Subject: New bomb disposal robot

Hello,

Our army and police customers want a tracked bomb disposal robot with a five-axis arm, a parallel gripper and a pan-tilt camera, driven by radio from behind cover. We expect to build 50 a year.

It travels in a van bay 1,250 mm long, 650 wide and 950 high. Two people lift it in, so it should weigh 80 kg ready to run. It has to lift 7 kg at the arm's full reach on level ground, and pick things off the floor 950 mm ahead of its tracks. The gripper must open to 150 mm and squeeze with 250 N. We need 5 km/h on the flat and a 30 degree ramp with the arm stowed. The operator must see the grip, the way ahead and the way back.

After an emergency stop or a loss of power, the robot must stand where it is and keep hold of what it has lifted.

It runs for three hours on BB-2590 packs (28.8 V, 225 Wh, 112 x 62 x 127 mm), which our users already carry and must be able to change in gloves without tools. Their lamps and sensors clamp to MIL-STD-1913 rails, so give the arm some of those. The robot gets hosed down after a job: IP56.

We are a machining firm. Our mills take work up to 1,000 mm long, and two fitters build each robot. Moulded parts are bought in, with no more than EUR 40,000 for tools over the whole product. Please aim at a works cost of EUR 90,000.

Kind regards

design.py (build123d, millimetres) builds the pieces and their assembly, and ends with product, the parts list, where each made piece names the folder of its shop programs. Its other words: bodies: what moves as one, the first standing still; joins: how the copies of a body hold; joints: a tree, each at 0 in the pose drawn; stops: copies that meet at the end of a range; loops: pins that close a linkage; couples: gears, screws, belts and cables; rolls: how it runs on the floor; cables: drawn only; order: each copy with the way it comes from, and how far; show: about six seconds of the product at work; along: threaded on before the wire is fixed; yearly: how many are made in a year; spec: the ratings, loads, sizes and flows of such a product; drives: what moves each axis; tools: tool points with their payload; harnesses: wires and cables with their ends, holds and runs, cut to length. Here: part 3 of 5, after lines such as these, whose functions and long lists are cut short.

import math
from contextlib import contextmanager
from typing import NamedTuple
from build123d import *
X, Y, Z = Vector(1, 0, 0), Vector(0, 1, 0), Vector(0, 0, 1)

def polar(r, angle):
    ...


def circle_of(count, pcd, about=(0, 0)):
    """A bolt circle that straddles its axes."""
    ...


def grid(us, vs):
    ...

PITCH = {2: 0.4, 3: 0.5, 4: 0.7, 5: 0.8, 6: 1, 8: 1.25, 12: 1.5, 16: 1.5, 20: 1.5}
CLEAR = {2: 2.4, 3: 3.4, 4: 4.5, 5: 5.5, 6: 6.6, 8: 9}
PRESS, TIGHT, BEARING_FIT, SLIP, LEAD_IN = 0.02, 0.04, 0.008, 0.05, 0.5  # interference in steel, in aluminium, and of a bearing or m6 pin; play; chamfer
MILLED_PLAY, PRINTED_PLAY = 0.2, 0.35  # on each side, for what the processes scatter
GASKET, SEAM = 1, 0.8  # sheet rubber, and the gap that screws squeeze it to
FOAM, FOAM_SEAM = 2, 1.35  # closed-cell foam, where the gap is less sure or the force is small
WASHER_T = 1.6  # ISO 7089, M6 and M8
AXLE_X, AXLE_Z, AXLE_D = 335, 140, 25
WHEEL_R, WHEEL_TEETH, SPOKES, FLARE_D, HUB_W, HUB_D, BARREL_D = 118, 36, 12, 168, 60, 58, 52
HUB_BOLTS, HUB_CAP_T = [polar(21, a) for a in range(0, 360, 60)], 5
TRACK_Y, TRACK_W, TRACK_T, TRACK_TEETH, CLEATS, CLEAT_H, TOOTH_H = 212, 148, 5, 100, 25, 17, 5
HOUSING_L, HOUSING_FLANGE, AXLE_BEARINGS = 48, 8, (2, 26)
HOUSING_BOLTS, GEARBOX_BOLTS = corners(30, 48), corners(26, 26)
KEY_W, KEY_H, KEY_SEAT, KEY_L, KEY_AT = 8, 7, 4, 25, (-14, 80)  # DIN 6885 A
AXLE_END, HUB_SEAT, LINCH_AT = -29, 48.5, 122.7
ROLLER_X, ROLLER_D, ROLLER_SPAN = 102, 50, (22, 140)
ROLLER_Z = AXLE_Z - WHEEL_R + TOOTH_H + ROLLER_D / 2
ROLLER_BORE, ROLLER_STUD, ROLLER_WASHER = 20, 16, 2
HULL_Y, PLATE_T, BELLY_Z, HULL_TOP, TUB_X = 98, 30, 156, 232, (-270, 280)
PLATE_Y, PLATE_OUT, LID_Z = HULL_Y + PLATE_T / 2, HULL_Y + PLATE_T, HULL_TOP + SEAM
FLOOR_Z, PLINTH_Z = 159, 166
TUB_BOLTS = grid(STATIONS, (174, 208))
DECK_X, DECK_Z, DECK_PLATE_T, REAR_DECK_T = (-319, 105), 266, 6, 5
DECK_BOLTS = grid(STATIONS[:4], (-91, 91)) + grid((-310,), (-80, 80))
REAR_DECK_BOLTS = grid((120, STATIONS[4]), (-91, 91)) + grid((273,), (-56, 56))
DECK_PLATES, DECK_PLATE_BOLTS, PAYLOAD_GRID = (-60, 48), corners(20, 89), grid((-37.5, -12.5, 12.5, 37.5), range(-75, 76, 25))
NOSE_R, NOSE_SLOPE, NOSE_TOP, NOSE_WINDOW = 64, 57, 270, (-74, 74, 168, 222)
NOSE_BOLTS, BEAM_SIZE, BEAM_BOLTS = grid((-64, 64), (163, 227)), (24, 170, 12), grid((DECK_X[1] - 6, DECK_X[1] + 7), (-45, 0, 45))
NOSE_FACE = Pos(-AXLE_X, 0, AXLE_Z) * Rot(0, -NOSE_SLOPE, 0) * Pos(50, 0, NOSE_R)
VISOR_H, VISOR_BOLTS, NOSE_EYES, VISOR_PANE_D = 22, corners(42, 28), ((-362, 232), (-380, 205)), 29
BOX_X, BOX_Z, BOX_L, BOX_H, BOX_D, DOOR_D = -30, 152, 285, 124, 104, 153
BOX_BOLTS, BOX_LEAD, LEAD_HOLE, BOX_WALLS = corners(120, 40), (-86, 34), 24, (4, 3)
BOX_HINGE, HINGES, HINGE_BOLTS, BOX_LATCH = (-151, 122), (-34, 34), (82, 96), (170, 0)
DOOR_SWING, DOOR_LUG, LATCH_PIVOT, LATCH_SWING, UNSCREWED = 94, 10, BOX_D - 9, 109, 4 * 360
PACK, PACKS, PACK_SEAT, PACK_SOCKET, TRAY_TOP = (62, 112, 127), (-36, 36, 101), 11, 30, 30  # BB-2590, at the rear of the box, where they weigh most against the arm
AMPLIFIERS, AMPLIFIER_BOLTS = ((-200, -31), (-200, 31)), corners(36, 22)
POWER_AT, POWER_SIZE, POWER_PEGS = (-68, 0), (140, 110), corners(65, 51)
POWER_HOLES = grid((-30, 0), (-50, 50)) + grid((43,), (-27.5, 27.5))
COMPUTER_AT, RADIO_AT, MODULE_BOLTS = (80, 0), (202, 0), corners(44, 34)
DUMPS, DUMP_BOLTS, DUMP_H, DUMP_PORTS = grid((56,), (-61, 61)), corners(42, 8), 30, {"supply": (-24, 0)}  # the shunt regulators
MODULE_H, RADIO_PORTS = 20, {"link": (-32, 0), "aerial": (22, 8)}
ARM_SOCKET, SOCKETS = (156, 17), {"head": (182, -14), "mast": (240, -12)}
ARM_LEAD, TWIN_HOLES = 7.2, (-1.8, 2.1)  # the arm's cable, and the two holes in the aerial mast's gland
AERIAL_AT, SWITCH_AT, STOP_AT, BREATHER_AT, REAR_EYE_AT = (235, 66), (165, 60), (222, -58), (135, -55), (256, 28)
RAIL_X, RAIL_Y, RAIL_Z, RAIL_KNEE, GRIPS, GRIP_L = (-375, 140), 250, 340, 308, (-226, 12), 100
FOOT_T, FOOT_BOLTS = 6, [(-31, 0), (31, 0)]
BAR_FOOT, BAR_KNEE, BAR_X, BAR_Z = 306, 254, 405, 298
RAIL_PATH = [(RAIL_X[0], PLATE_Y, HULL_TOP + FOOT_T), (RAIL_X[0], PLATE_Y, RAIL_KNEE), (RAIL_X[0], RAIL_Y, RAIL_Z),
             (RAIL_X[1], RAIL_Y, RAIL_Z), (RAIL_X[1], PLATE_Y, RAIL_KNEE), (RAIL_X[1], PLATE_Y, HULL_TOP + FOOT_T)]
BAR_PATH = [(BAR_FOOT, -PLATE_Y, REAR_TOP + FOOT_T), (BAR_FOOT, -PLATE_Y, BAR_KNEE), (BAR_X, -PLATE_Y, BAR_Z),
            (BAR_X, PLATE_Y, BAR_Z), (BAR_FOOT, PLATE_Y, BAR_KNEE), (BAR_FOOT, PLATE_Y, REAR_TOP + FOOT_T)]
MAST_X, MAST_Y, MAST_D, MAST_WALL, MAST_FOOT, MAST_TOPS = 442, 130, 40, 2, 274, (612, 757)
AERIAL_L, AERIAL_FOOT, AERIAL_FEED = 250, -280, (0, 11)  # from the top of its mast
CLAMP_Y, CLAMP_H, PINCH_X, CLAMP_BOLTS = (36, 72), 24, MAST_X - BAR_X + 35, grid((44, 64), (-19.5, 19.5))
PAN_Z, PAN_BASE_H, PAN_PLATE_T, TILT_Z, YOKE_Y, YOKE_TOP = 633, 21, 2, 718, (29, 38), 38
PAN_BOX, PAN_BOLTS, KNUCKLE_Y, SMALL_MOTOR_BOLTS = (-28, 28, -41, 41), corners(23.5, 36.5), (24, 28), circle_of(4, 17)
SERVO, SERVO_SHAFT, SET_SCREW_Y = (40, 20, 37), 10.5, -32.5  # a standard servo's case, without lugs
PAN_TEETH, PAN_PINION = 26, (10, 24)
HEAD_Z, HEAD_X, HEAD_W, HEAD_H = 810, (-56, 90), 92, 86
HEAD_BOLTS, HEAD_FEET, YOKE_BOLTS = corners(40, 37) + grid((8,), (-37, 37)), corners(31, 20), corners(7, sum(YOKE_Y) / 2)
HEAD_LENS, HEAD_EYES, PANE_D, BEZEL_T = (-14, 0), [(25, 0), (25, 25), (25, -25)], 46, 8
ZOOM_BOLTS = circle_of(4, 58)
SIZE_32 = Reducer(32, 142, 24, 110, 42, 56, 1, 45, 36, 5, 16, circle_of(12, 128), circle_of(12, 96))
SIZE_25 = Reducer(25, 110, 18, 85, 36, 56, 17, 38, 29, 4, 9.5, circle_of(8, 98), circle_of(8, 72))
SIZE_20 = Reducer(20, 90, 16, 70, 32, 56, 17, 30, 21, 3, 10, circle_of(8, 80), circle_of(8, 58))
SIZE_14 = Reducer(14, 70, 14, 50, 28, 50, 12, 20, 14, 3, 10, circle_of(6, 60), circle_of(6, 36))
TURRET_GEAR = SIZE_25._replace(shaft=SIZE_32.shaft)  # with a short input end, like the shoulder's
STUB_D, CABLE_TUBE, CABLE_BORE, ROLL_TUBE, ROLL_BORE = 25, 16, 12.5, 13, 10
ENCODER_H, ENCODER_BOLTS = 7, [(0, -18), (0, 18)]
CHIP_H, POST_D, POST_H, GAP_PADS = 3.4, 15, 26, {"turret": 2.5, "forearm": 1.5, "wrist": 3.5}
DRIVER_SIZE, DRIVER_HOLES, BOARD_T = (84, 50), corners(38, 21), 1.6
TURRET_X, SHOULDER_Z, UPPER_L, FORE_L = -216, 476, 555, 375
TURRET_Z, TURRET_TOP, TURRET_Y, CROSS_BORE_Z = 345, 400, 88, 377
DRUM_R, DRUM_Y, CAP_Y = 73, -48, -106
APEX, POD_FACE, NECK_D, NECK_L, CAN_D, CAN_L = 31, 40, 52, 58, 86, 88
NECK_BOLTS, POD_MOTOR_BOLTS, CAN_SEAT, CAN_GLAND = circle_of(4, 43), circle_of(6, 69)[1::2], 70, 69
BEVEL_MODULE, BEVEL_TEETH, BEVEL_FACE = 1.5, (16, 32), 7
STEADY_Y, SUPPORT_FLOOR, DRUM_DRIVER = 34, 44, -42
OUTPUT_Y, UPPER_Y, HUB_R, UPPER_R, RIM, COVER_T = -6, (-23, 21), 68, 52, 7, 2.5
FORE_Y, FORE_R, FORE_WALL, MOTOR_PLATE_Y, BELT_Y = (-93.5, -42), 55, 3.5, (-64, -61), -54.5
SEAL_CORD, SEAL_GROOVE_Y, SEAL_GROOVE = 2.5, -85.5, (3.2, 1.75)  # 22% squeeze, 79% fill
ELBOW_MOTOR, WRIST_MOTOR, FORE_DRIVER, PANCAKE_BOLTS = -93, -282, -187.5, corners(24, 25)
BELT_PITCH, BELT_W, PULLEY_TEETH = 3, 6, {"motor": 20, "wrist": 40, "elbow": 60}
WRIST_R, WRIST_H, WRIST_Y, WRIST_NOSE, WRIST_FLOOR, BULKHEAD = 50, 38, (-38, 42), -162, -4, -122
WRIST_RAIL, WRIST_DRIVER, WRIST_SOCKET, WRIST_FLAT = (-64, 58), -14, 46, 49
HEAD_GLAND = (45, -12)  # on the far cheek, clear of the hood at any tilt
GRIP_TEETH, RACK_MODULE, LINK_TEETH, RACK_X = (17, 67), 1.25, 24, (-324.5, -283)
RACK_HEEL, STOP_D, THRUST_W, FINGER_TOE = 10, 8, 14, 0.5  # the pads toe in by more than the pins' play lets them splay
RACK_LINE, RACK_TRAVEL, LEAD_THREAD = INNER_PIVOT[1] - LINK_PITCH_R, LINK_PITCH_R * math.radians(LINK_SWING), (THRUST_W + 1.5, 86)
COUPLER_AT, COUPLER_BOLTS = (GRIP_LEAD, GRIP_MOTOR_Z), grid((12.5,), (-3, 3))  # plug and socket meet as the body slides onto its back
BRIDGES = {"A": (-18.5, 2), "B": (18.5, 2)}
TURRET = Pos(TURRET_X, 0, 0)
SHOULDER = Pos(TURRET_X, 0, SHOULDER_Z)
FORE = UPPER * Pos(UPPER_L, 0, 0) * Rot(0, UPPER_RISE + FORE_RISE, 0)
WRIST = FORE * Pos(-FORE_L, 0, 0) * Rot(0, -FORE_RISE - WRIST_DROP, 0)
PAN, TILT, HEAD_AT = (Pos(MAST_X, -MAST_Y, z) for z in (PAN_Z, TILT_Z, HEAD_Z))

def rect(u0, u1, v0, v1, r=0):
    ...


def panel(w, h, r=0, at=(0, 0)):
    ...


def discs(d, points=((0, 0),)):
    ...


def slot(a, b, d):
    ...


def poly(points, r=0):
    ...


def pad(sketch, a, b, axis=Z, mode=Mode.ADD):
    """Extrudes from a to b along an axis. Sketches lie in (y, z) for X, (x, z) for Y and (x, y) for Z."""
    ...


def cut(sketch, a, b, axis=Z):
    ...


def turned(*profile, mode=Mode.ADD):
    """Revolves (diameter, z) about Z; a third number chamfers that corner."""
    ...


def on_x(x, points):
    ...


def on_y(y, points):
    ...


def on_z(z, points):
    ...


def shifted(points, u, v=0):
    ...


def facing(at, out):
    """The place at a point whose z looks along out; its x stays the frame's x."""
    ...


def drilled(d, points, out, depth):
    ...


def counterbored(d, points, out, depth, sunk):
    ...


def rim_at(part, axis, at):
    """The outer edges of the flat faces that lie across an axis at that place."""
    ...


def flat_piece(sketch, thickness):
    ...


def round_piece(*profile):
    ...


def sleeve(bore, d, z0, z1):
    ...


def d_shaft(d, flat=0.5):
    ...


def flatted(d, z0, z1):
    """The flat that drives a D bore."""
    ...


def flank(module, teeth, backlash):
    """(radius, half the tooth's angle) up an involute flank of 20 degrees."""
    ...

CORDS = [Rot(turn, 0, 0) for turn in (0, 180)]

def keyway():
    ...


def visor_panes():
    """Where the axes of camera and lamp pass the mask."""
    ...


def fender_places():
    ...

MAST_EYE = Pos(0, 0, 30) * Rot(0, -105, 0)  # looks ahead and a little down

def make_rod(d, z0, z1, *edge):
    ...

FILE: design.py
def make_grommet(bore, hole, oversize=0.1):
    return round_piece((bore, -5, 0.3), (hole + oversize, -5, 0.3), (hole + oversize, 0), (hole + 2, 0), (hole + 2, 1.2, 0.4), (bore, 1.2, 0.6))


def make_linch_pin():
    with BuildPart() as p:
        pad(discs(6.2), -17, 17, Y)
        pad(rect(-4, 4, -3, 14, 2), AXLE_D / 2, 18, Y)
        with Locations((0, -1, 11)):
            Torus(16, 1.5)
    return p.part


def make_track_gearbox():
    with BuildPart() as p:
        turned((20.1, -54), (90, -54), (90, 0), (47 - SLIP, 0), (47 - SLIP, 2), (41, 2), (41, -42), (20.1, -42))
        drilled(5, on_z(0, GEARBOX_BOLTS), Z, 12)
    return p.part


def make_planet_carrier():
    with BuildPart() as p:
        turned((0, -41.9), (40.9, -41.9), (40.9, -0.5), (AXLE_D, -0.5), (AXLE_D, AXLE_END), (0, AXLE_END))
        cut(keyway(), AXLE_END, 0)
    return p.part


def make_motor_stator(d, z0, z1, shaft):
    """A motor's case, with the room in which its rotor turns."""
    return round_piece((shaft + 0.1, z0), (d, z0, 1), (d, z1, 1), (shaft + 0.1, z1), (shaft + 0.1, z1 - 4), (0.6 * d, z1 - 4), (0.6 * d, z0 + 4), (shaft + 0.1, z0 + 4))


def make_motor_rotor(d, z0, z1, shaft, ends, flat=0):
    with BuildPart() as p:
        pad(discs(shaft), *ends)
        pad(discs(0.6 * d - 1), z0 + 4.1, z1 - 4.1)
        if flat:
            cut(rect(shaft / 2 - 0.5, shaft, -shaft, shaft), ends[0], ends[0] + flat)
    return p.part


def make_pancake_motor():
    with BuildPart() as p:
        add(make_motor_stator(58, 0, 22, 6))
        pad(panel(60, 60, 5) - discs(50) - [slot((u - 3, v), (u + 3, v), CLEAR[3]) for u, v in PANCAKE_BOLTS], 0, 3)  # slots tension the belt
    return p.part


def make_pod_gearmotor():
    """z = 0 is its flange; the planetary head reaches down the neck."""
    with BuildPart() as p:
        turned((8.1, -76), (32, -76, 1), (32, 0), (76, 0), (76, 3), (60, 3), (60, 40, 1), (0, 40), (0, -50), (8.1, -50))
        cut(discs(CLEAR[3], POD_MOTOR_BOLTS), 0, 3)
    return p.part


def make_output_shaft(d, tip, flat, tail):
    with BuildPart() as p:
        pad(d_shaft(d), tip, tip + flat)
        pad(discs(d), tip + flat, tail)
    return p.part


def make_small_gearmotor(length):
    with BuildPart() as p:
        turned((6.1, -1.5), (10, -1.5), (10, 0), (22, 0), (22, length, 1), (0, length), (0, 12), (6.1, 12))
        drilled(2, on_z(0, SMALL_MOTOR_BOLTS), -Z, 5)
    return p.part


def make_head_servo():
    """z = 0 is the face round its output, and its case reaches toward -x."""
    length, width, height = SERVO
    with BuildPart() as p:
        pad(rect(width / 2 - length, width / 2, -width / 2, width / 2, 2.5), 0, height)
        pad(discs(10), -1.5, 0)
        cut(discs(6.1), -1.5, 12)
        drilled(2, on_z(0, SMALL_MOTOR_BOLTS), -Z, 5)
    return p.part


def coupler_half(height):
    pad(rect(-4, 15.5, -6, 6, 1) - discs(CLEAR[2], COUPLER_BOLTS), 0, 3)
    pad(panel(8, 12, 1), 0, height)


def make_gripper_socket():
    with BuildPart() as p:
        coupler_half(12.5)
        cut(panel(5.2, 9.2), 7, 12.5)
        chamfer(p.faces().sort_by(Axis.Z)[-1].inner_wires()[0].edges(), 0.6)
    return p.part


def make_gripper_plug():
    with BuildPart() as p:
        coupler_half(7)
        pad(panel(5, 9), 7, 12.5)
        chamfer(rim_at(p.part, Z, 12.5), 0.6)
    return p.part


def make_reducer_case(gear):
    with BuildPart() as p:
        turned((gear.shaft_d + 0.1, -2), (gear.pilot, -2, 0.3), (gear.pilot, 0), (gear.d, 0, LEAD_IN), (gear.d, gear.ring, LEAD_IN), (gear.output + 0.1, gear.ring), (gear.output + 0.1, 3), (gear.shaft_d + 0.1, 3))
        counterbored(gear.screw, on_z(gear.ring, gear.ring_bolts), Z, gear.ring, gear.ring - gear.grip)
    return p.part


def make_reducer_output(gear):
    cam, top = 0.6 * gear.output, gear.length
    with BuildPart() as p:
        turned((cam, 3.1), (gear.output, 3.1), (gear.output, top, LEAD_IN), (gear.shaft_d + 0.1, top), (gear.shaft_d + 0.1, top - 6), (cam, top - 6))
        drilled(gear.screw, on_z(top, gear.output_bolts), Z, 2.5 * gear.screw + 1)
    return p.part


def make_wave_generator(gear, flat=False):
    with BuildPart() as p:
        pad(discs(gear.shaft_d), -gear.shaft, gear.length - 1)
        pad(discs(0.6 * gear.output - 0.4), gear.length - 16, gear.length - 6.1)
        cut(discs(gear.bore), -gear.shaft, gear.length)
        if flat:
            flatted(gear.shaft_d, -gear.shaft, -3)
    return p.part


def make_bevel_gear(teeth, mate, bore, hub, back):
    """Straight bevel gear with its apex at the origin and its back toward +z; the pinion shows a gap where the wheel shows a tooth."""
    cone, m = math.atan2(teeth, mate), BEVEL_MODULE
    reach, virtual = m * math.hypot(teeth, mate) / 2, teeth / math.cos(cone)
    toe = 1 - BEVEL_FACE / reach
    heel = lambda up, across=0: Vector(reach * math.sin(cone) + up * math.cos(cone), across, reach * math.cos(cone) - up * math.sin(cone))
    root, side = flank(m, virtual, 0.15)
    half = [polar(r, a) for r, a in [(root - 0.4, side[0][1]), side[0], *side[2:]]]
    section = [heel(u - m * virtual / 2, v) for u, v in half + [(u, -v) for u, v in reversed(half)]]
    tooth = Solid.make_loft([Wire.make_polygon([q * f for q in section]) for f in (0.995, toe + 0.005)], ruled=True)
    rim, deep = heel(-1.25 * m), heel(-2.2 * m)
    with BuildPart() as p:
        turned((0, deep.Z * toe), (2 * deep.X * toe, deep.Z * toe), (2 * rim.X * toe, rim.Z * toe), (2 * rim.X, rim.Z), (2 * deep.X, deep.Z), (hub, deep.Z), (hub, back), (0, back))
        add([tooth.rotate(Axis.Z, 360 * (k + 0.5 * (teeth < mate)) / teeth) for k in range(teeth)])
        cut(d_shaft(bore), 0, back)
    return p.part


def pulley_r(kind):
    return PULLEY_TEETH[kind] * BELT_PITCH / math.tau - 0.38


def make_pulley(kind, bore):
    r = pulley_r(kind)
    with BuildPart() as p:
        pad(discs(2 * r) - discs(1.8, circle_of(PULLEY_TEETH[kind], 2 * r - 0.4)), -3.5, 3.5)
        for way in (1,) if kind == "motor" else (-1, 1):  # the motor's pulley is open at its tip, to slide into the belt
            pad(discs(2 * r + 4), way * 3.5, way * 4.5)
        cut(d_shaft(bore), -4.5, 4.5)
    return p.part


def make_belt(kind, centres):
    def loop(grown):
        big, small = pulley_r(kind) + grown, pulley_r("motor") + grown
        a = math.degrees(math.acos((big - small) / centres))
        return discs(2 * big) + discs(2 * small, [(centres, 0)]) + poly([polar(big, a), polar(big, -a), *shifted([polar(small, -a), polar(small, a)], centres)])
    return flat_piece(loop(1.3) - loop(0), BELT_W)


def encoder_outline():
    return discs(28) + slot(*ENCODER_BOLTS, 8) - discs(CLEAR[3], ENCODER_BOLTS)


def make_encoder_head():
    return flat_piece(encoder_outline() - discs(23), ENCODER_H)


def make_encoder_ring(bore):
    with BuildPart() as p:
        pad(discs(21.8) - d_shaft(bore), 0.3, ENCODER_H - 0.3)
    return p.part


def make_slip_ring():
    with BuildPart() as p:
        pad(encoder_outline(), 0, 3)
        pad(discs(22), 3, 28)
        cut(discs(CABLE_BORE), 0, 20)
    return p.part


def make_slip_ring_rotor(nose):
    return round_piece((0, -6), (nose, -6, 0.3), (nose, 0), (12.4, 0), (12.4, 19.9), (0, 19.9))


def make_battery_pack():
    with BuildPart() as p:
        pad(panel(*PACK[:2], 3), 0, PACK[2])
        cut(discs(18, [(0, PACK_SOCKET)]), PACK[2] - 8, PACK[2])
    return p.part


def make_module(bolts, height, ports):
    """A cased unit on a flange, with its sockets on top."""
    u, v = bolts[-1]
    with BuildPart() as p:
        pad(panel(2 * u + 8, 2 * v + 12, 3) - discs(CLEAR[3], bolts), 0, 3)
        pad(panel(2 * u - 9, 2 * v + 12, 3), 3, height - 3)
        pad([panel(9, 21, 0, at) for at in ports.values()], height - 3, height)
    return p.part


def make_panel_part(thread, inside, *outside):
    """Screws into a panel whose face is z = 0."""
    with BuildPart() as p:
        pad(poly(circle_of(6, 1.15 * (thread + 3))), 0, 3)
        turned((0, -inside), (thread - 3, -inside), (thread - 3, -7), (thread, -7), (thread, 3), *outside)
    return p.part


def make_rear_camera():
    with BuildPart() as p:
        add(make_panel_part(16, 10, (16, 12), (0, 12)))
        pad(rect(-12, 34, 12, 56, 5), -18, 18, Y)
        pad(discs(24, [(0, 36)]), 34, 44, X)
    return p.part


def make_gland(*bores):
    """M12; its seal has a hole for each cable."""
    with BuildPart() as p:
        pad(poly(circle_of(6, 17.3)).rotate(Axis.Z, 30), 0, 3.5)
        turned((0, -8), (12, -8), (12, 5.5), (16.7, 5.5), (16.7, 16), (12, 22), (0, 22))
        cut([discs(d, [(u, 0)]) for d, u in zip(bores, TWIN_HOLES if bores[1:] else (0,))], -8, 22)
    return p.part


def make_wide_gland():
    with BuildPart() as p:
        pad(poly(circle_of(6, 21.9)).rotate(Axis.Z, 30), 0, 3.5)
        turned((0, -8), (16, -8), (16, 5.5), (21.2, 5.5), (21.2, 19), (15.2, 25), (0, 25))
        cut(discs(ARM_LEAD + 0.1), -8, 25)
    return p.part


def make_bullet(length):
    """A sealed 19 mm camera or lamp that looks along +z from z = 0."""
    return round_piece((0, -length), (19, -length), (19, 0, 0.5), (14, 0), (12, -1.5), (0, -1.5))

def make_zoom_camera():
    with BuildPart() as p:
        pad(panel(42, 44, 4), -66, -8)
        pad(discs(42) + [slot(*ZOOM_BOLTS[k::2], 9) for k in (0, 1)], -8, 0)
        pad(discs(34) - discs(28), 0, 3)
        drilled(3, on_z(0, ZOOM_BOLTS), Z, 8)
    return p.part


def make_camera_elbow():
    with BuildPart() as p:
        add(make_panel_part(12, 9, (13, 3), (13, 18, 2), (0, 18)))
        pad(discs(12, [(0, 10)]), 0, 30, X)
    return p.part


def make_aerial():
    """Its sleeves sit on an earthed tube, whose bore is free of field and takes the mast camera's cable."""
    with BuildPart() as p:
        pad(discs(18), 0, AERIAL_L)
        for z in (0, AERIAL_L - 25):
            pad(discs(MAST_D - 2 * MAST_WALL - 0.1), z, z + 5)
        cut(discs(7), 0, AERIAL_L)
    return p.part


def make_plug(d, length):
    return round_piece((d, 5), (d + 4, 5, 1), (d + 4, 17, 1), (d + 2, 17), (d + 2, length - 10), (d - 4, length), (0, length), (0, 13), (d, 13))


def make_bearing_ring(bore, d, width, outer):
    race = bore + 0.32 * (d - bore)
    return sleeve(race + 0.02, d, 0, width) if outer else sleeve(bore, race, 0, width)


def make_bridge_chip():
    return flat_piece(panel(11, 15.9), CHIP_H)


def make_tie_mount():
    with BuildPart() as p:
        pad(panel(12, 12, 1), 0, 1)
        pad(rect(-4, 4, 1, 4.2) - rect(-2, 2, 1, 3), -2, 2, Y)
    return p.part


# ================================================================ boards, bare
def make_power_board():
    return flat_piece(panel(*POWER_SIZE) - discs(3.2, POWER_HOLES + POWER_PEGS), BOARD_T)


def make_heat_post():  # leads a bridge's heat through a gap pad into the link's cover
    return make_rod(POST_D, 0, POST_H, LEAD_IN)


def make_joint_driver():
    return flat_piece(panel(*DRIVER_SIZE) - discs(3.2, DRIVER_HOLES), BOARD_T)


# ================================================================ the bill of pieces
TAN, BLACK, RUBBER, NYLON, STEEL = "#e4dabd paint", "#202328 anodised aluminium", "#2b2e33 rubber", "#17171b plastic", "stainless steel"
ALLOY, STRONG, SHEET, STAINLESS = "aluminium 6061-T6", "aluminium 7075-T6", "aluminium 5052-H32", "stainless steel 303"
PIECES, PLACES, BODIES, JOINS, STEPS = {}, {}, {"hull": []}, [], [[]]


def made(material, finish, *names):
    PIECES.update({name: {"folder": name.lower().replace(" ", "_"), "material": material, "finish": finish} for name in names})


def bought(what, grams, finish="steel", material="steel", **more):
    PIECES.update({name: {"bought": what, "grams": g, "finish": finish, "material": material, **more} for name, g in grams.items()})


def threads(name, d, points, z0, z1, male=False):
    PIECES[name]["threads"] = [{"male": male, "d": d, "pitch": PITCH[d], "from": [*q, z0], "to": [*q, z1]} for q in points]


made(ALLOY, TAN, "Hull tub", "Nose", "Side plate", "Deck", "Battery box", "Battery door", "Door hinge", "Pedestal", "Upper arm", "Forearm", "Forearm cover",
     "Wrist housing", "Gripper body", "Arm camera shell", "Arm camera bezel", "Pan base", "Pan hood", "Head shell", "Head bezel", "Head back")
made("stainless steel 304", TAN, "Lifting rail", "Rear bar", "Rail foot")
made(SHEET, TAN, "Rear deck", "Trunnion cover", "Upper arm cover", "Wrist cover", "Pan plate")
made(ALLOY, BLACK, "Bearing housing", "Tension slide", "Ribbed plate", "Turret body", "Turret plug", "Shoulder support", "Motor neck", "Motor can", "Roll collar", "Gripper back",
     "Mast bracket", "Clamp cap", "Camera mast", "Mast sleeve", "Mast foot", "Mast cap", "Tilt trunnion", "Yoke drive arm", "Yoke idle arm", "Yoke plate")
made(STRONG, BLACK, "Wheel hub", "Roller axle", "Shoulder housing", "Inner link", "Outer link", "Finger")
made(SHEET, BLACK, "Hub cap", "Arm base plate", "Payload plate", "Support cover")
made("aluminium 6063-T6", BLACK, "Accessory rail")
made(ALLOY, "aluminium", "Bearing spacer", "Turret tube", "Cable tube", "Wrist tube", "Roll tube", "Heat post", "Deck beam", "Cover bridge")
made(STRONG, "aluminium", "Shoulder trunnion", "Roll shaft")
made(SHEET, "aluminium", "Motor plate", "Grip motor plate")
made(STAINLESS, STEEL, "Axle", "Turret stub", "Shoulder stub", "Grip pinion", "Pan pinion")
made("alloy steel 42CrMo4", "nickel steel", "Lead screw", "Link pinion")  # from hardened and tempered bar
made("phosphor bronze", "bronze", "Rack nut", "Screw gear", "Pan gear")
made("PA6", NYLON, "Wheel half")
made("PA12", NYLON, "Door fender", "Battery tray", "Mast head", "Stow guard", "Camera shoe")
made("PA12", TAN, "Visor")
made("acrylic", "#15161a plastic", "Visor mask")
made("acrylic", "clear", "Visor pane")
made("acetal (POM)", NYLON, "Road roller")
made("PVC", NYLON, "Aerial mast", "Lead bush")
made("rubber NR", RUBBER, "Track", "Finger pad")
made("rubber EPDM", "black rubber", "Hull gasket", "Nose gasket", "Support gasket", "Upper arm gasket", "Wrist gasket")
made("foam", "black rubber", "Door pad", "Door gasket", "Hatch gasket")
made("FR4", "green plastic", "Power board", "Joint driver")

REDUCERS = {"Turret": (TURRET_GEAR, 160, 140, 229, 1600), "Shoulder": (SIZE_32, 160, 281, 484, 3600), "Elbow": (SIZE_25, 160, 140, 229, 1600),
            "Wrist": (SIZE_20, 100, 64, 107, 1100), "Wrist roll": (SIZE_14, 100, 14, 36, 550)}  # size, ratio, N m mean and peak, grams
# The turret gear's crossed roller bears 258 N m of tilt without end and 1050 at rest; 7 kg at full reach put 215 on it.
# The upper arm hangs on the shoulder gear's crossed roller; the 6903 in the far drum only steadies the trunnion at its seal and encoder.
for axis, (gear, ratio, mean, peak, grams) in REDUCERS.items():
    bought(f"strain wave reducer size {gear.size}, {ratio}:1, sealed, bore {gear.bore}, with crossed roller and input bearings, {mean} N m mean, {peak} N m peak",
           {f"{axis} flexspline": round(0.42 * grams), f"{axis} circular spline": round(0.45 * grams), f"{axis} wave generator": round(0.13 * grams)}, "blackened steel")
    threads(f"{axis} circular spline", gear.screw, gear.output_bolts, gear.length, gear.length - 2.5 * gear.screw - 1)
bought("track drive: brushless motor 28 V 500 W 1.6 N m with Hall sensors and rear lead outlet, planetary gearbox 25:1, spring brake and encoder",
       {"Track gearbox": 1150, "Planet carrier": 350, "Track stator": 700, "Track rotor": 300, "Track brake": 230, "Track encoder": 30})
bought("brushless motor 28 V 200 W 0.54 N m, planetary gearbox 4:1, spring brake and encoder", {"Pod gearmotor": 560, "Pod shaft": 19, "Pod brake": 130, "Pod encoder": 20})
bought("pancake brushless motor 28 V 150 W 0.5 N m with encoder and spring brake", {"Pancake motor": 190, "Pancake rotor": 80, "Pancake brake": 80})
bought("frameless brushless motor 50 x 16, 28 V 50 W 0.25 N m, with Hall sensors", {"Roll stator": 70, "Roll rotor": 25}, "copper")
bought("hollow spring brake 28 V 4 W 0.3 N m", {"Roll brake": 70, "Roll brake hub": 12})
bought("brushless motor 22 mm 28 V 60 W, planetary gearbox 29:1, 0.9 N m, with Hall sensors", {"Grip gearmotor": 150, "Grip shaft": 5})
bought("brushless robot servo, standard case 40 x 20 x 37, 12 V 10 W, steel gearbox, 2 N m rated, 7 N m stall, endless, with absolute magnetic encoder and CAN", {"Head gearmotor": 80, "Head shaft": 5})
bought("blind-mate socket, 8 pins at 2 mm, 3 A, keyed, solder cups", {"Gripper socket": 3}, "black plastic", "PBT-GF30")
bought("blind-mate plug, 8 pins at 2 mm, 3 A, keyed, floating 1 mm, side outlet", {"Gripper plug": 3}, "black plastic", "PBT-GF30")
for name, bore in (("Encoder", CABLE_TUBE), ("Roll encoder", ROLL_TUBE)):
    bought(f"inductive absolute ring encoder 17 bit SSI 3.3 V, ring with D bore {bore} for bonding, up to 0.5 off centre", {f"{name} head": 10, f"{name} ring": 6}, "black plastic")
bought("slip ring 22 mm, 2 x 15 A and 10 x 2 A", {"Slip ring": 30, "Slip ring rotor": 8}, "black plastic", "PBT-GF30")
bought("slip ring 22 mm, 3 x 5 A and 5 x 2 A", {"Roll slip ring": 24, "Roll slip ring rotor": 6}, "black plastic", "PBT-GF30")
O_RINGS = {"Slip ring driver": (10, 1.5), "Roll slip ring driver": (7.5, 1.5), "Trunnion seal": (20, 3), "Pan seal": (28, 1.8)}
for name, size in O_RINGS.items():
    bought("O-ring NBR {} x {}".format(*size), {name: 0.3}, "black rubber", "rubber NBR")
bought(f"O-ring NBR 330 x {SEAL_CORD}", {"Forearm seal": 6}, "black rubber", "rubber NBR")
bought("capsule slip ring 12.4 mm, 6 x 2 A", {"Pan slip ring": 6, "Pan slip ring rotor": 2}, "black plastic", "PBT-GF30")
bought("bevel gear module 1.5, 32 teeth, hardened, D bore 25", {"Bevel wheel": 95})
bought("bevel gear module 1.5, 16 teeth, hardened, D bore 8", {"Bevel pinion": 25})
for kind, grams in (("motor", 6), ("wrist", 11), ("elbow", 35)):
    bought(f"timing pulley 3M, {PULLEY_TEETH[kind]} teeth, D bore", {f"{kind.title()} pulley": grams}, "aluminium", "aluminium")
bought("timing belt 309-3M-6", {"Elbow belt": 5}, "black rubber", "rubber")
bought("timing belt 276-3M-6", {"Wrist belt": 5}, "black rubber", "rubber")
SEALS = {"Axle seal": (30, 42, 7), "Turret seal": (110, 120, 5), "Shoulder seal": (110, 120, 5), "Steady seal": (20, 32, 5), "Elbow seal": (85, 95, 5), "Wrist seal": (90, 96, 5), "Tilt seal": (6, 10, 2)}
for name, size in SEALS.items():
    bought("radial lip seal NBR {} x {} x {}".format(*size), {name: 10 if size[0] > 6 else 0.2}, "black rubber", "rubber NBR")
BEARINGS = {"6005": (25, 47, 12), "6803": (17, 26, 5), "6903": (17, 30, 7), "3200": (10, 30, THRUST_W)}
PIECES.update({f"Bearing {n} {ring}": {"bought": f"BEARING {n}"} for n in BEARINGS for ring in ("outer", "inner")})
bought("double row angular contact ball bearing 3200-2RS, 10 x 30 x 14, 4.3 kN static", {"Bearing 3200 outer": 35, "Bearing 3200 inner": 15})
bought("parallel key DIN 6885 A 8 x 7 x 25, stainless", {"Key": 10}, STEEL, STEEL)
bought("sintered bronze plain bush 6 x 8 x 20", {"Pinion bush": 3}, "bronze", "bronze")
bought("circlip DIN 471 25 x 1.2", {"Circlip": 2}, "blackened steel", "spring steel", flexible=True)
bought("circlip DIN 471 20 x 1.2", {"Roller circlip": 1.3}, "blackened steel", "spring steel", flexible=True)
bought("support washer DIN 988 20 x 28 x 2, stainless", {"Roller washer": 5}, STEEL, STEEL)
bought("plain thrust washer 32 x 44 x 1.5", {"Pan washer": 2}, "black plastic", "acetal (POM)")
bought("nylon cable grommet for a 12.5 bore", {"Shaft grommet": 0.4}, "black plastic", "PA6")
bought("rubber sealing grommet for an 8 bore and a 3.3 lead", {"Tilt grommet": 0.4}, "black rubber", "rubber EPDM")
bought("rubber blanking plug for a 24 hole", {"Blanking plug": 4}, "black rubber", "rubber EPDM")
bought("endless aramid cord ply 56 x 0.8, 2094 round, 15 kN", {"Track cord": 110}, RUBBER, "fabric")
bought("linch pin 6 mm with spring ring clip, stainless", {"Linch pin": 18}, STEEL, STEEL)
bought("lithium-ion battery pack BB-2590/U 28.8 V 225 Wh with protection circuit and thermistor", {"Battery pack": 1400}, "#4d5140 plastic", "PC-ABS")
bought("BB-2590 battery plug 10 A", {"Battery plug": 15}, "black plastic", "PBT-GF30")
bought("servo amplifier 12-60 V 25 A, 50 A peak, CAN, with Hall and encoder inputs, separate logic supply, brake output and two safe-torque-off inputs that also drop the brake", {"Track amplifier": 130}, "aluminium", "aluminium")
bought("shunt regulator 35 V 16 A with a 2.2 ohm thick-film brake resistor on its base, 200 W on a heat sink, 550 W for 10 s", {"Shunt regulator": 140}, "aluminium", "aluminium")
bought("embedded computer 12 V 15 W with IMU, CAN, watchdog, video switch and encoder", {"Computer": 230}, "aluminium", "aluminium")
bought("mesh radio module 12 V 10 W, 2.4 GHz", {"Radio": 200}, BLACK, "aluminium")
bought("feed-through sleeve dipole aerial 2.4 GHz on an earthed tube, bore 7, with a choke at each end and centring discs", {"Aerial": 70}, "black plastic", "ABS")
bought("zoom block camera 10x, 12 V 4 W, with video hub, lamp outputs and CAN terminator", {"Zoom camera": 140}, BLACK, "aluminium")
bought("sealed drive camera 19 mm, 12 V 1 W", {"Drive camera": 25}, BLACK, "aluminium")
bought("sealed thermal camera 19 mm, 12 V 1 W", {"Thermal camera": 30}, BLACK, "aluminium")
bought("sealed LED lamp 19 mm, 12 V 1 W", {"Lamp": 18}, BLACK, "aluminium")
bought("coated glass window 46 x 2", {"Camera pane": 8}, "clear", "glass")
bought("self-amalgamating rubber grip tape, wound 100 long", {"Grip": 20}, RUBBER, "rubber")
bought("self-amalgamating rubber grip tape, wound 70 long", {"Bar grip": 14}, RUBBER, "rubber")
bought("adhesive cable tie mount 12 x 12", {"Tie mount": 1}, "white plastic", "PA6")
for length in (5, 13, 18):
    bought(f"round spacer 6 x 3.2 x {length}", {f"Spacer {length}": 1}, "aluminium", "aluminium")
for name, what, d, grams, finish in (("Arm socket", "M17 hybrid panel socket, 2 x 20 A and 6 data pins, IP67, M20 thread", 20, 35, STEEL), ("Tool socket", "M8 panel socket, 4 pins 3 A, IP67, M12 thread", 12, 8, STEEL),
                                     ("Socket", "M12 panel socket, 8 pins 2 A, IP67, M16 thread", 16, 20, STEEL), ("Aerial socket", "TNC bulkhead socket IP67", 12, 15, STEEL),
                                     ("Stop button", "latching emergency stop button, two positive-opening contacts, 30 V 3 A IP67", 16, 35, "#b3201b plastic"), ("Main switch", "rotary main switch 48 V 5 A IP67", 16, 35, NYLON),
                                     ("Breather", "membrane breather M12", 12, 5, NYLON),
                                     ("Rear camera", "sealed rear camera 12 V 1 W on an M16 stem", 16, 120, BLACK),
                                     ("Camera elbow", "right-angle sealed lead outlet on an M12 thread, moulded onto a lead of 6 cores", 12, 20, NYLON)):
    bought(what, {name: grams}, finish, STEEL)
    threads(name, d, [(0, 0)], 0, -7, male=True)
bought("swing bolt DIN 444 M6x40 with a captive knurled nut DIN 466, black stainless", {"Door screw": 13, "Door nut": 23}, BLACK, STEEL)
threads("Door screw", 6, [(0, 0)], 12, 39.4, male=True)
threads("Door nut", 6, [(0, 0)], 0, 15)
bought("knurled thumb screw M5x35, black stainless", {"Shoe screw": 19}, BLACK, STEEL)
threads("Shoe screw", 5, [(0, 0)], 0, -35, male=True)
bought("M12 cable plug 8 pins IP67", {"Plug": 20}, NYLON, "PA6")
bought("M17 hybrid cable plug 8 pins IP67", {"Arm plug": 45}, NYLON, "PA6")
bought("push-on rubber cap for an M8 socket", {"Port cap": 2}, RUBBER, "rubber EPDM")
PIECES.update({"Lock nut": {"bought": "ISO7040 M8"}, "Washer M6": {"bought": "ISO7089 M6"}, "Washer M8": {"bought": "ISO7089 M8"}, "Set screw": {"bought": "ISO4026 M4x12"}})
PIECES.update({name: {"bought": "GLAND M12", "finish": NYLON} for name in ("Gland", "Twin gland", "Fine gland")} | {"Wide gland": {"bought": "GLAND M16", "finish": NYLON}})  # each as it is drawn tight on its cable
bought("motor bridge DRV8432, heat slug up", {"Bridge chip": 2}, "black plastic", "copper")
for body, thick in GAP_PADS.items():
    bought(f"self-adhesive thermal gap pad 6 W/m K, {POST_D} x {thick}", {f"{body.title()} gap pad": 1}, "grey rubber", "silicone")
bought("knurled brass heat-set insert M5, 6.4 x 5.8", {"Insert": 0.6}, "brass", "brass")
threads("Insert", 5, [(0, 0)], 0, -5.8)
threads("Track gearbox", 5, GEARBOX_BOLTS, 0, -12)
threads("Zoom camera", 3, ZOOM_BOLTS, 0, -8)
threads("Grip gearmotor", 2, SMALL_MOTOR_BOLTS, 0, 5)
threads("Head gearmotor", 2, SMALL_MOTOR_BOLTS, 0, 5)
threads("Roller axle", ROLLER_STUD, [(0, 0)], -3, -22, male=True)
threads("Lead screw", 8, [(0, 0)], *LEAD_THREAD, male=True)
PIECES["Side plate"]["threads"] = [{"male": False, "d": ROLLER_STUD, "pitch": PITCH[ROLLER_STUD], "from": [x, -PLATE_T / 2, ROLLER_Z], "to": [x, PLATE_T / 2, ROLLER_Z]} for x in (-ROLLER_X, ROLLER_X)]
PIECES["Rack nut"]["threads"] = [{"male": False, "d": 8, "pitch": PITCH[8], "from": [RACK_X[0], 0, 0], "to": [RACK_X[1], 0, 0]}]


# ================================================================ fitting: each copy's place, body, joins and step
HERE, JOINTS, COUPLES, LOOPS, DRIVES, TOOL_SOCKETS, TIES, ENCODERS, SLIP_RINGS = Location(), [], [], [], [], [], {}, {}, {}
SIDES = {"left": -1, "right": 1}


def point(frame, *at):
    return [round(v, 3) for v in (frame * Pos(*(at or (0, 0, 0)))).position]


def heading(frame, way):
    return [round(v, 5) for v in (frame * Pos(way)).position - frame.position]


def new_copy(name, place, body):
    PLACES.setdefault(name, []).append(place)
    BODIES.setdefault(body, []).append(f"{name}-{len(PLACES[name])}")
    return BODIES[body][-1]


def step(copies, place, way, travel):
    STEPS[-1].append({"put": copies, "in_place": way} if isinstance(way, str) else {"put": copies, "from": heading(place, way), "travel": travel} if STEPS[-1] else {"put": copies})
    return copies


def join(a, b, how):
    JOINS.append([a, b, how])


def put(name, place, body, way=Z, travel=60, **joins):
    """One copy, which comes from a way in its own frame; glue=, press= and so on name what it is joined to."""
    copy, = step([new_copy(name, place, body)], place, way, travel)
    for how, other in joins.items():
        join(copy, other, how)
    return copy


def unit(parts, place, way=Z, travel=60):
    """The parts of a bought unit, as name: body, or name: (body, place)."""
    return step([new_copy(name, *((place, at) if isinstance(at, str) else at[::-1])) for name, at in parts.items()], place, way, travel)


def several(name, frame, points, out, body, travel):
    return step([new_copy(name, frame * facing(at, out), body) for at in points], frame, out, travel)


def then_aside(*moves):
    """The last step's way out goes on sideways, where something stands over it."""
    last = STEPS[-1].pop()
    STEPS[-1].append({"put": last["put"], "path": [[v * last["travel"] for v in last["from"]], *moves]})


def screws(d, length, frame, points, out, body, head="Cap"):
    """Alloy steel in black zinc flake, cap heads class 12.9. All are set with threadlocker, which also seals the through holes."""
    name = f"{head} screw M{d}x{length}"
    PIECES[name] = {"bought": f"{'ISO4762' if head == 'Cap' else 'ISO7380'} M{d}x{length}", "finish": "blackened steel"}
    return several(name, frame, points, out, body, length + 2)


def pin(d, length, place, body, way=Z, travel=None, **joins):
    PIECES[f"Pin {d}x{length}"] = {"bought": f"ISO2338 {d}x{length}", "material": STEEL}
    return put(f"Pin {d}x{length}", place * Pos(0, 0, -length / 2), body, way, travel or length + 5, **joins)


def bearing(number, place, housing, outer_body, inner_body, way, travel=50):
    outer, inner = unit({f"Bearing {number} outer": outer_body, f"Bearing {number} inner": inner_body}, place, way, travel)
    join(outer, housing, "press")
    return inner


@contextmanager
def group(name, frame, way, travel):
    STEPS.append([])
    yield
    steps = STEPS.pop()
    STEPS[-1].append({"group": name, "steps": steps})
    step([f"@{name}"], frame, way, travel)


def hinge(name, on, moves, frame, axis=Z, span=None, **more):
    JOINTS.append({"name": name, "type": "hinge", "on": on, "moves": moves, "at": point(frame), "axis": heading(frame, axis), **({"range": span} if span else {}), **more})


def couple(follows, drive, between, **how):
    COUPLES.append({"follows": follows, "drive": drive, "between": between, **how})


def drive(joint, by, rated, peak, speed, brake=True):
    DRIVES.append({"joint": joint, "by": by, "rated": rated, "peak": peak, "speed": speed, "brake": brake})


def fit_tie(name, frame, at, out, along, body, on, bundle=3.5):
    """A stuck-on mount, and the hold that a cable tie makes on it."""
    place = frame * Location(Plane(at, x_dir=along, z_dir=out))
    TIES[name] = {"tie": put("Tie mount", place, body, Z, 8, glue=on), "at": point(place, 0, 0, 4.4 + bundle / 2), "along": heading(place, X)}


def fit_axle(at, body):
    """The axle is pressed into the outboard bearing while a tube through the open housing backs that inner ring. The inboard bearing follows,
    under a sleeve that bears on both its rings, with axle and housing standing in a stepped nest: no press force passes the balls."""
    housing = put("Bearing housing", at * Rot(0, 0, 90 * ("idler" in body)), "hull")
    put("Axle seal", at * Pos(0, 0, AXLE_BEARINGS[1] + 12.5), "hull", -Z, press=housing)
    outboard = bearing("6005", at * Pos(0, 0, AXLE_BEARINGS[1]), housing, "hull", body, -Z)
    axle = put("Axle", at, body, Z, 90, press=outboard)
    put("Bearing spacer", at * Pos(0, 0, AXLE_BEARINGS[0] + 12), "hull", -Z)
    inboard = bearing("6005", at * Pos(0, 0, AXLE_BEARINGS[0]), housing, "hull", body, -Z)
    join(axle, inboard, "press")
    put("Circlip", at * Pos(0, 0, 0.8), body, -Z, 35, snap=axle)
    for z in KEY_AT if "sprocket" in body else KEY_AT[1:]:
        put("Key", at * facing((AXLE_D / 2 - KEY_SEAT, 0, z), X), body, Z, 10, press=axle)


def fit_hull():
    tub = put("Hull tub", HERE, "hull")
    put("Nose gasket", facing((TUB_X[0] - GASKET, 0, 0), X), "hull", -Z, glue=tub)
    put("Nose", HERE, "hull", -X)
    screws(4, 12, HERE, on_x(TUB_X[0] + 4, NOSE_BOLTS), X, "hull")
    for side, s in SIDES.items():
        put("Side plate", Pos(0, s * PLATE_Y, 0), "hull", Y * s)
        screws(6, 35, HERE, on_y(s * (PLATE_OUT - 6.5), TUB_BOLTS), Y * s, "hull")
        front, rear = (facing((x, s * PLATE_OUT, AXLE_Z), Y * s) for x in (-AXLE_X, AXLE_X))
        with group(f"{side} drive", front, Z, 140):
            fit_axle(front, f"{side} sprocket")
            _, carrier, stator, rotor, *_ = unit({"Track gearbox": "hull", "Planet carrier": f"{side} sprocket", "Track stator": "hull", "Track rotor": f"{side} rotor", "Track brake": "hull", "Track encoder": "hull"}, front, -Z)
            screws(5, 16, front, on_z(HOUSING_FLANGE, GEARBOX_BOLTS), Z, "hull")
        with group(f"{side} idler", rear, Z, 60):
            fit_axle(rear, f"{side} idler")
            put("Tension slide", rear, "hull", -Z)
            screws(5, 16, rear, on_z(HOUSING_FLANGE, GEARBOX_BOLTS), Z, "hull")
        screws(6, 50, front, on_z(HOUSING_FLANGE, HOUSING_BOLTS), Z, "hull")
        several("Washer M6", rear, on_z(-PLATE_T, HOUSING_BOLTS), -Z, "hull", 10)
        screws(6, 40, rear, on_z(-PLATE_T - WASHER_T, HOUSING_BOLTS), -Z, "hull")
        screws(8, 35, HERE, [(402, s * PLATE_Y, AXLE_Z)], X, "hull")
        for name, moves, at in ((f"{side} track", "sprocket", front), (f"{side} idler", "idler", rear), (f"{side} rotor", "rotor", front)):
            hinge(name, "hull", f"{side} {moves}", at, Z * -s)
        couple(f"{side} rotor", f"{side} track", [rotor, carrier], ratio=25, unit=True)
        drive(f"{side} track", [stator, rotor], 36, 90, 840)
    with group("visor", NOSE_FACE, -NOSE_FACE.inverse().x_axis.direction, 80):
        visor = put("Visor", NOSE_FACE, "hull")
        for name, (x, z) in zip(("Drive camera", "Lamp"), NOSE_EYES):
            put(name, facing((x, 0, z), -X), "hull", -Z, 50, glue=visor)
        put("Visor mask", NOSE_FACE * Pos(0, 0, VISOR_H - 3), "hull", glue=visor)
        for at in visor_panes():
            put("Visor pane", NOSE_FACE * Pos(*at, VISOR_H - 3), "hull", glue=visor)
    screws(3, 12, NOSE_FACE, on_z(6, VISOR_BOLTS), Z, "hull")


def fit_electronics():
    for name, at, bolts in (*(("Track amplifier", at, AMPLIFIER_BOLTS) for at in AMPLIFIERS), ("Computer", COMPUTER_AT, MODULE_BOLTS), ("Radio", RADIO_AT, MODULE_BOLTS), *(("Shunt regulator", at, DUMP_BOLTS) for at in DUMPS)):
        put(name, Pos(*at, PLINTH_Z), "hull", Z, 90)
        screws(3, 8, Pos(*at, PLINTH_Z), on_z(3, bolts), Z, "hull")
    put("Power board", Pos(*POWER_AT, PLINTH_Z), "hull", Z, 90)
    screws(3, 6, Pos(*POWER_AT, PLINTH_Z), on_z(BOARD_T, POWER_HOLES), Z, "hull")
    lid = PLINTH_Z + MODULE_H - 3
    fit_tie("nose", HERE, (AMPLIFIERS[1][0], 10, lid), Z, X, "hull", "Track amplifier-2", 2.5)
    fit_tie("nose sill", HERE, (-279, 0, NOSE_WINDOW[3]), -Z, X, "hull", "Nose-1", 2.5)
    then_aside([24, 0, 0], [0, 0, 90])
    for side, s in SIDES.items():
        fit_tie(f"{side} dump", HERE, (-22, s * 72, FLOOR_Z), Z, X, "hull", "Hull tub-1", 4)
        fit_tie(f"{side} radio", HERE, (RADIO_AT[0] - 22, s * 32, lid), Z, X, "hull", "Radio-1", 2.5)
        fit_tie(f"{side} sill", HERE, (-279, s * 20, NOSE_WINDOW[2]), Z, X, "hull", "Nose-1", 2.5)
        then_aside([24, 0, 0], [0, 0, 90])
        fit_tie(f"{side} tub", HERE, (BOX_X + BOX_LEAD[0] + 37, s * (HULL_Y - 4), 205), Y * -s, X, "hull", "Hull tub-1", 6)
        fit_tie(f"{side} deck", HERE, (COMPUTER_AT[0], s * 28, lid), Z, X, "hull", "Computer-1", 4)


def box_frame(s):
    return facing((BOX_X, s * PLATE_OUT, BOX_Z), Y * s)


def fit_battery_box(side, s):
    at = box_frame(s)
    box = put("Battery box", at, "hull")
    screws(6, 20, at, on_z(4, BOX_BOLTS), Z, "hull", "Button")
    put("Lead bush", at * Pos(BOX_LEAD[0], -s * BOX_LEAD[1]), "hull", Z, 150, glue=box)
    put("Blanking plug", at * Pos(BOX_LEAD[0], s * BOX_LEAD[1]), "hull", Z, 120, press=box)
    tray = put("Battery tray", at, "hull", Z, 120, glue=box)
    fit_tie(f"{side} box", at, (BOX_LEAD[0], -s * (BOX_H / 2 - BOX_WALLS[1]), 75), Y * s, Z, "hull", box, 6)
    for y in HINGES:
        put("Door hinge", at * Pos(0, y, 0), "hull", -X, 20)
    screws(4, 10, at, on_x(BOX_HINGE[0] + 3, grid(HINGES, HINGE_BOLTS)), -X, "hull", "Button")
    for x in PACKS:
        seat_at = at * Pos(x, s * PRINTED_PLAY, PACK_SEAT) * Rot(0, 0, 90 + 90 * s)
        pack = put("Battery pack", seat_at, "hull", Z, 130, rests=tray)  # it lies on its runner, and the shut door's pad keeps it in
        put("Battery plug", seat_at * Pos(0, PACK_SOCKET, PACK[2]), "hull", Z, 20, press=pack)  # its sprung contacts grip


def fit_battery_door(side, s):
    at, body, latch, nut = box_frame(s), f"{side} door", f"{side} door screw", f"{side} door nut"
    with group(body, at, Z, 60):
        door = put("Battery door", at, body)
        put("Door gasket", at * Pos(0, 0, BOX_D + FOAM_SEAM - FOAM), body, -Z, glue=door)
        put("Door pad", at * Pos(0, 0, DOOR_D - 19.5), body, -Z, glue=door)
        for k, place in enumerate(fender_places()):
            put("Door fender", at * place, body, Z * (-1) ** k, 10, glue=door)
    for y in HINGES:
        pin(4, 32, at * facing((BOX_HINGE[0], y, BOX_HINGE[1]), Y * math.copysign(1, y)), body, press=door)
    eye_at, nut_at = (at * Pos(*BOX_LATCH, z) for z in (LATCH_PIVOT, BOX_D + FOAM_SEAM + DOOR_LUG))
    unit({"Door screw": latch, "Door nut": (nut, nut_at)}, eye_at, X, 25)
    pin(6, 20, eye_at * facing((0, 0, 0), Y * -s), "hull", press=f"Battery box-{len(PLACES['Battery door'])}")
    JOINTS.append({"name": nut, "type": "screw", "on": latch, "moves": nut, "at": point(nut_at), "axis": heading(at, Z), "pitch": PITCH[6], "range": [0, UNSCREWED]})
    hinge(latch, "hull", latch, eye_at, Y, [0, LATCH_SWING], after={nut: UNSCREWED}, holds_by="hand")
    hinge(body, "hull", body, at * Pos(BOX_HINGE[0], 0, BOX_HINGE[1]), -Y, [0, DOOR_SWING], after={nut: UNSCREWED, latch: LATCH_SWING}, holds_by="hand")


REAR_DECK = Pos(0, 0, LID_Z + REAR_DECK_T)


def fit_decks():
    put("Deck beam", Pos(0, 0, HULL_TOP - BEAM_SIZE[2]), "hull")
    put("Hull gasket", Pos(0, 0, HULL_TOP), "hull")
    with group("rear deck", HERE, Z, 60):
        put("Rear deck", Pos(0, 0, LID_Z), "hull")
        several("Socket", REAR_DECK, on_z(0, SOCKETS.values()), Z, "hull", 30)
        for name, at in (("Arm socket", ARM_SOCKET), ("Aerial socket", AERIAL_AT), ("Main switch", SWITCH_AT), ("Stop button", STOP_AT), ("Breather", BREATHER_AT), ("Rear camera", REAR_EYE_AT)):
            put(name, REAR_DECK * Pos(*at), "hull", Z, 30)
    screws(4, 12, REAR_DECK, on_z(0, REAR_DECK_BOLTS + BEAM_BOLTS[3:]), Z, "hull", "Button")
    put("Deck", HERE, "hull")
    screws(4, 20, HERE, on_z(DECK_Z - 22, DECK_BOLTS) + on_z(DECK_Z - 20, BEAM_BOLTS[:3]), Z, "hull")
    put("Hatch gasket", Pos(DECK_PLATES[0], 0, DECK_Z), "hull")
    for name, x, z in zip(("Ribbed plate", "Payload plate"), DECK_PLATES, (DECK_Z + FOAM_SEAM, DECK_Z)):
        put(name, Pos(x, 0, z), "hull")
        screws(4, 12, Pos(x, 0, z), on_z(DECK_PLATE_T, DECK_PLATE_BOLTS), Z, "hull", "Button")
    put("Arm base plate", Pos(TURRET_X, 0, DECK_Z), "hull")


def fit_running_gear(side, s):
    for end, x in (("front", -ROLLER_X), ("rear", ROLLER_X)):
        at, body = facing((x, s * PLATE_OUT, ROLLER_Z), Y * s), f"{side} {end} roller"
        stub = put("Roller axle", at, "hull")
        put("Road roller", at, body, Z, 140)
        put("Roller washer", at * Pos(0, 0, ROLLER_SPAN[1]), "hull", Z, 20)
        put("Roller circlip", at * Pos(0, 0, ROLLER_SPAN[1] + ROLLER_WASHER), "hull", Z, 20, snap=stub)
        hinge(body, "hull", body, at * Pos(0, 0, TRACK_Y - PLATE_OUT), Z * -s)
    wheels, inner = [], []
    for body, x in ((f"{side} sprocket", -AXLE_X), (f"{side} idler", AXLE_X)):
        at = facing((x, s * TRACK_Y, AXLE_Z), Y * s)
        with group(f"{body} wheel", at, Z, 140):
            put("Wheel hub", at, body)
            inner.append(put("Wheel half", at * Rot(180, 0, 0), body, -Z, 110))
            wheels.append(put("Wheel half", at, body))
            put("Hub cap", at * Pos(0, 0, HUB_W / 2), body)
            screws(5, 16, at, on_z(HUB_W / 2 + HUB_CAP_T, HUB_BOLTS), Z, body)
        axle = next(c for c in BODIES[body] if c.startswith("Axle"))
        put("Linch pin", at * Pos(0, 0, PLATE_OUT + LINCH_AT - TRACK_Y), body, Y, 36, clamp=axle)  # its spring ring folds over the axle's end
    at = facing((0, s * TRACK_Y, AXLE_Z), -Y)
    cords = [put("Track cord", at * place, "hull", "wound") for place in CORDS]
    track = put("Track", at, "hull", "wound")
    for cord in cords:
        join(track, cord, "overmould")
    couple(f"{side} idler", f"{side} track", wheels[::-1], belt=track)
    for roller, nearest, wheel in zip((f"{side} front roller", f"{side} rear roller"), (f"{side} track", f"{side} idler"), inner):
        couple(roller, nearest, [BODIES[roller][0], wheel], belt=track)


@contextmanager
def fitted_rail(name, title, place, path):
    feet = [place * Pos(x, y, z - FOOT_T) for x, y, z in (path[0], path[-1])]
    with group(title, HERE, Z, 80):
        tube = put(name, place, "hull")
        for foot in feet:
            put("Rail foot", foot, "hull", -Z, 20, weld=tube)  # TIG fillet
        yield tube
    for foot in feet:
        for at in on_z(FOOT_T, FOOT_BOLTS):
            screws(8, 16, foot, [at], Z, "hull")
        if name == "Rear bar":
            then_aside([0, -foot.position.Y / 2, 0])


def fit_rails_and_masts():
    for side, s in SIDES.items():
        place = HERE if s > 0 else Pos(sum(RAIL_X), 0, 0) * Rot(0, 0, 180)
        with fitted_rail("Lifting rail", f"{side} rail", place, RAIL_PATH) as rail:
            for x in GRIPS:
                put("Grip", facing((x, s * RAIL_Y, RAIL_Z), X), "hull", "wound", glue=rail)
    brackets = {}
    with fitted_rail("Rear bar", "rear bar", HERE, BAR_PATH) as bar:
        put("Bar grip", facing((BAR_X, 0, BAR_Z), Y), "hull", "wound", glue=bar)
        for s in SIDES.values():
            at = Pos(BAR_X, 0, BAR_Z) * Rot(90 - 90 * s, 0, 0)
            brackets[s] = at, put("Mast bracket", at, "hull", X, clamp=bar)
            put("Clamp cap", at, "hull", -X, 20, clamp=bar)
            screws(4, 20, at, on_x(-11, CLAMP_BOLTS), -X, "hull")
    for name, s in (("Camera mast", -1), ("Aerial mast", 1)):
        (at, bracket), axis = brackets[s], Pos(MAST_X, s * MAST_Y, 0)
        mast = put(name, axis, "hull", Z, 80, clamp=bracket)
        screws(6, 25, at, [(PINCH_X, MAST_Y + 12, 0)], Y, "hull")
        foot = axis * Pos(0, 0, MAST_FOOT) * Rot(0, 0, 45 * s)
        put("Mast foot", foot, "hull", -Z, 30, glue=mast)
        put("Twin gland" if s > 0 else "Gland", foot * facing((-23, 0, -9), -X), "hull", Z, 20)
    top = axis * Pos(0, 0, MAST_TOPS[1])
    put("Mast sleeve", axis * Pos(0, 0, BAR_Z + CLAMP_H), "hull", Z, 460, glue=mast)
    put("Aerial", top * Pos(0, 0, AERIAL_FOOT), "hull", Z, 300, glue=mast)
    head = put("Mast head", top, "hull", glue=mast)
    put("Drive camera", top * MAST_EYE * Pos(0, 0, 35), "hull", glue=head)


def fit_zoom(name, at, lens, body):
    bezel = put(name, at, body)
    put("Zoom camera", at * Pos(*lens), body, -Z)
    screws(3, 10, at * Pos(*lens), on_z(BEZEL_T - 3, ZOOM_BOLTS), Z, body)
    put("Camera pane", at * Pos(*lens, BEZEL_T - 3), body, glue=bezel)
    return bezel

def fit_pan_tilt():
    cap = put("Mast cap", PAN, "hull", glue="Camera mast-1")
    ring, ring_rotor = unit({"Pan slip ring": "hull", "Pan slip ring rotor": "pan"}, PAN)
    join(ring, cap, "glue")
    put("Pan washer", PAN, "hull")  # takes a knock on the head off the two bearings
    put("Pan seal", PAN * Pos(0, 0, -0.75), "hull")  # greased; the washer sets its squeeze
    with group("pan base", PAN, Z, 40):
        base = put("Pan base", PAN, "pan")
        for z in (6, 1):
            join(bearing("6803", PAN * Pos(0, 0, z), base, "pan", "hull", -Z), cap, "press")
    in_mesh = 2 * math.degrees(math.atan2(*PAN_PINION[::-1])) - 180 / PAN_TEETH
    gear = put("Pan gear", PAN * Pos(0, 0, 13) * Rot(0, 0, in_mesh), "hull", press=cap)
    motor_at = PAN * Pos(*PAN_PINION, PAN_BASE_H + PAN_PLATE_T)
    with group("pan drive", PAN, Z, 40):
        put("Pan plate", PAN * Pos(0, 0, PAN_BASE_H), "pan", glue=ring_rotor)
        motor = unit({"Head gearmotor": "pan", "Head shaft": "pan pinion"}, motor_at)
        screws(2, 6, motor_at, on_z(-PAN_PLATE_T, SMALL_MOTOR_BOLTS), -Z, "pan")
        pinion = put("Pan pinion", motor_at * Pos(0, 0, -10), "pan pinion", -Z, glue=motor[1])
    hinge("pan", "hull", "pan", PAN)
    hinge("pan pinion", "pan", "pan pinion", motor_at)
    couple("pan pinion", "pan", [pinion, gear], ratio=1)
    drive("pan", motor, 2, 3, 90, brake=False)
    motor_at = TILT * facing((0, -KNUCKLE_Y[0], 0), Y)
    with group("tilt drive", PAN, Z, 70):
        hood = put("Pan hood", PAN, "pan")
        motor = unit({"Head gearmotor": ("pan", motor_at * Rot(0, 0, -90)), "Head shaft": "head"}, motor_at, Z, SERVO_SHAFT + 0.25)
        then_aside([0, 0, -80])
        screws(2, 6, motor_at, on_z(-2, SMALL_MOTOR_BOLTS), -Z, "pan")
        put("Tilt seal", motor_at * Pos(0, 0, -3.8), "pan", -Z, 20, press=hood)
        trunnion = put("Tilt trunnion", TILT * facing((0, KNUCKLE_Y[0], 0), Y), "pan", press=hood)
        put("Tilt grommet", TILT * facing((0, YOKE_Y[1], 0), Y), "pan", Z, 10, press=trunnion)
    for at in on_z(0, PAN_BOLTS):
        screws(3, 30, PAN, [at], -Z, "pan")
        then_aside([100, 0, 0])
    for name, s in (("Yoke drive arm", -1), ("Yoke idle arm", 1)):
        put(name, TILT * Pos(0, s * sum(YOKE_Y) / 2, 0), "head", Y * s, 20)
    put("Set screw", TILT * facing((14.5, SET_SCREW_Y, 0), X), "head", Z, 20)
    put("Yoke plate", TILT, "head")
    screws(4, 12, HEAD_AT, on_z(-HEAD_H / 2 - 6, YOKE_BOLTS), Z, "head")
    put("Head shell", HEAD_AT, "head")
    screws(4, 16, TILT, on_z(YOKE_TOP, HEAD_FEET), -Z, "head")
    put("Fine gland", HEAD_AT * facing(*on_y(HEAD_W / 2, [HEAD_GLAND]), Y), "head", Z, 20)
    face = HEAD_AT * facing((HEAD_X[0], 0, 0), -X)
    with group("head optics", face, Z, 90):
        bezel = fit_zoom("Head bezel", face, HEAD_LENS, "head")
        for name, at in zip(("Thermal camera", "Lamp", "Lamp"), HEAD_EYES):
            put(name, face * Pos(*at, BEZEL_T), "head", glue=bezel)
    screws(3, 12, face, on_z(BEZEL_T - 2, HEAD_BOLTS), Z, "head")
    put("Head back", HEAD_AT * facing((HEAD_X[1], 0, 0), X), "head")
    screws(3, 10, HEAD_AT, on_x(HEAD_X[1] + 4, HEAD_BOLTS), X, "head", "Button")
    hinge("tilt", "pan", "head", TILT, Y, [-90, 90])
    drive("tilt", motor, 2, 3, 45, brake=False)


def fit_reducer(axis, at, output_at, body, output_body, sense=1):
    """The gear is screwed to the motor's side first. Returns its wave generator."""
    gear, ratio = REDUCERS[axis][:2]
    name = axis.lower()
    case, output, wave = unit({f"{axis} flexspline": body, f"{axis} circular spline": (output_body, output_at), f"{axis} wave generator": f"{name} input"}, at)
    screws(gear.screw, 25 if gear is SIZE_32 else 16, at, on_z(gear.grip, gear.ring_bolts), Z, body)
    hinge(f"{name} input", body, f"{name} input", at, Z * sense)
    couple(f"{name} input", name, [wave, case if axis in ("Turret", "Elbow") else output], ratio=ratio + 1, unit=True)  # counted from the flexspline, which is on the motor's side
    return wave


def fit_tube_end(joint, tube, at, body, ring_at, ring_body, encoder="Encoder", slip_ring="Slip ring"):
    """The encoder's ring is clocked by the tube's flat and bonded on with a retaining compound that lets go when warm, so it has no lost motion.
    Behind it a slip ring, which the tube turns by an O-ring, takes the wires across the joint without twist."""
    ENCODERS[joint], ring = unit({f"{encoder} head": body, f"{encoder} ring": (ring_body, ring_at)}, at, Z, 20)
    join(ring, tube, "glue")
    with group(f"{joint} slip ring", at, Z, 15):
        SLIP_RINGS[joint] = unit({slip_ring: body, f"{slip_ring} rotor": ring_body}, at * Pos(0, 0, ENCODER_H))
        join(put(f"{slip_ring} driver", at * Pos(0, 0, 3), ring_body, -Z, 10, press=SLIP_RINGS[joint][1]), tube, "press")
    screws(3, 14 if body == "forearm" else 16, at, on_z(ENCODER_H + 3, ENCODER_BOLTS), Z, body)


def fit_cable_tube(name, frame, y, body, housing):
    tube = put(name, frame * facing((0, y, 0), -Y), body, -Z, 130, press=housing)
    put("Shaft grommet", frame * facing((0, y + 2, 0), Y), body, Z, 10, press=tube)
    return tube


def fit_driver(at, spacer, screw, body):
    several(f"Spacer {spacer}", at, on_z(-spacer, DRIVER_HOLES), Z, body, 60)
    with group(f"{body} driver", at, Z, 60):
        board = put("Joint driver", at, body)
        for spot in BRIDGES.values():
            chip = put("Bridge chip", at * Pos(*spot, BOARD_T), body, Z, 20, solder=board)
            post = put("Heat post", at * Pos(*spot, BOARD_T + CHIP_H), body, Z, 20, glue=chip)  # thermal epoxy
            put(f"{body.title()} gap pad", at * Pos(*spot, BOARD_T + CHIP_H + POST_H), body, Z, 20, glue=post)
    screws(3, screw, at, on_z(BOARD_T, DRIVER_HOLES), Z, body)


def fit_cover(name, frame, y, bolts, body):
    put(f"{name} gasket", frame * facing((0, y + GASKET, 0), -Y), body, -Z)
    put(f"{name} cover", frame * facing((0, y + SEAM + COVER_T, 0), -Y), body, -Z)
    screws(3, 10, frame, on_y(y + SEAM + COVER_T, bolts), Y, body, "Button")


PODS = {"shoulder": SHOULDER * facing((POD_FACE, DRUM_Y - APEX, 0), X) * Rot(0, 0, -90), "turret": TURRET * facing((POD_FACE, 0, TURRET_Z + APEX), X)}
ON_MOTOR_PLATE = facing((0, MOTOR_PLATE_Y[0], 0), -Y)
DRIVERS = [SHOULDER * facing((0, SUPPORT_FLOOR + 18, DRUM_DRIVER), Y), FORE * facing((FORE_DRIVER, MOTOR_PLATE_Y[0] - 5, 0), -Y) * Rot(0, 0, 180),
           WRIST * facing((WRIST_DRIVER, WRIST_FLOOR + 13, 0), Y)]


BEVEL_SENSE = {"shoulder": -1, "turret": 1}  # the turret's gear turns round its own output
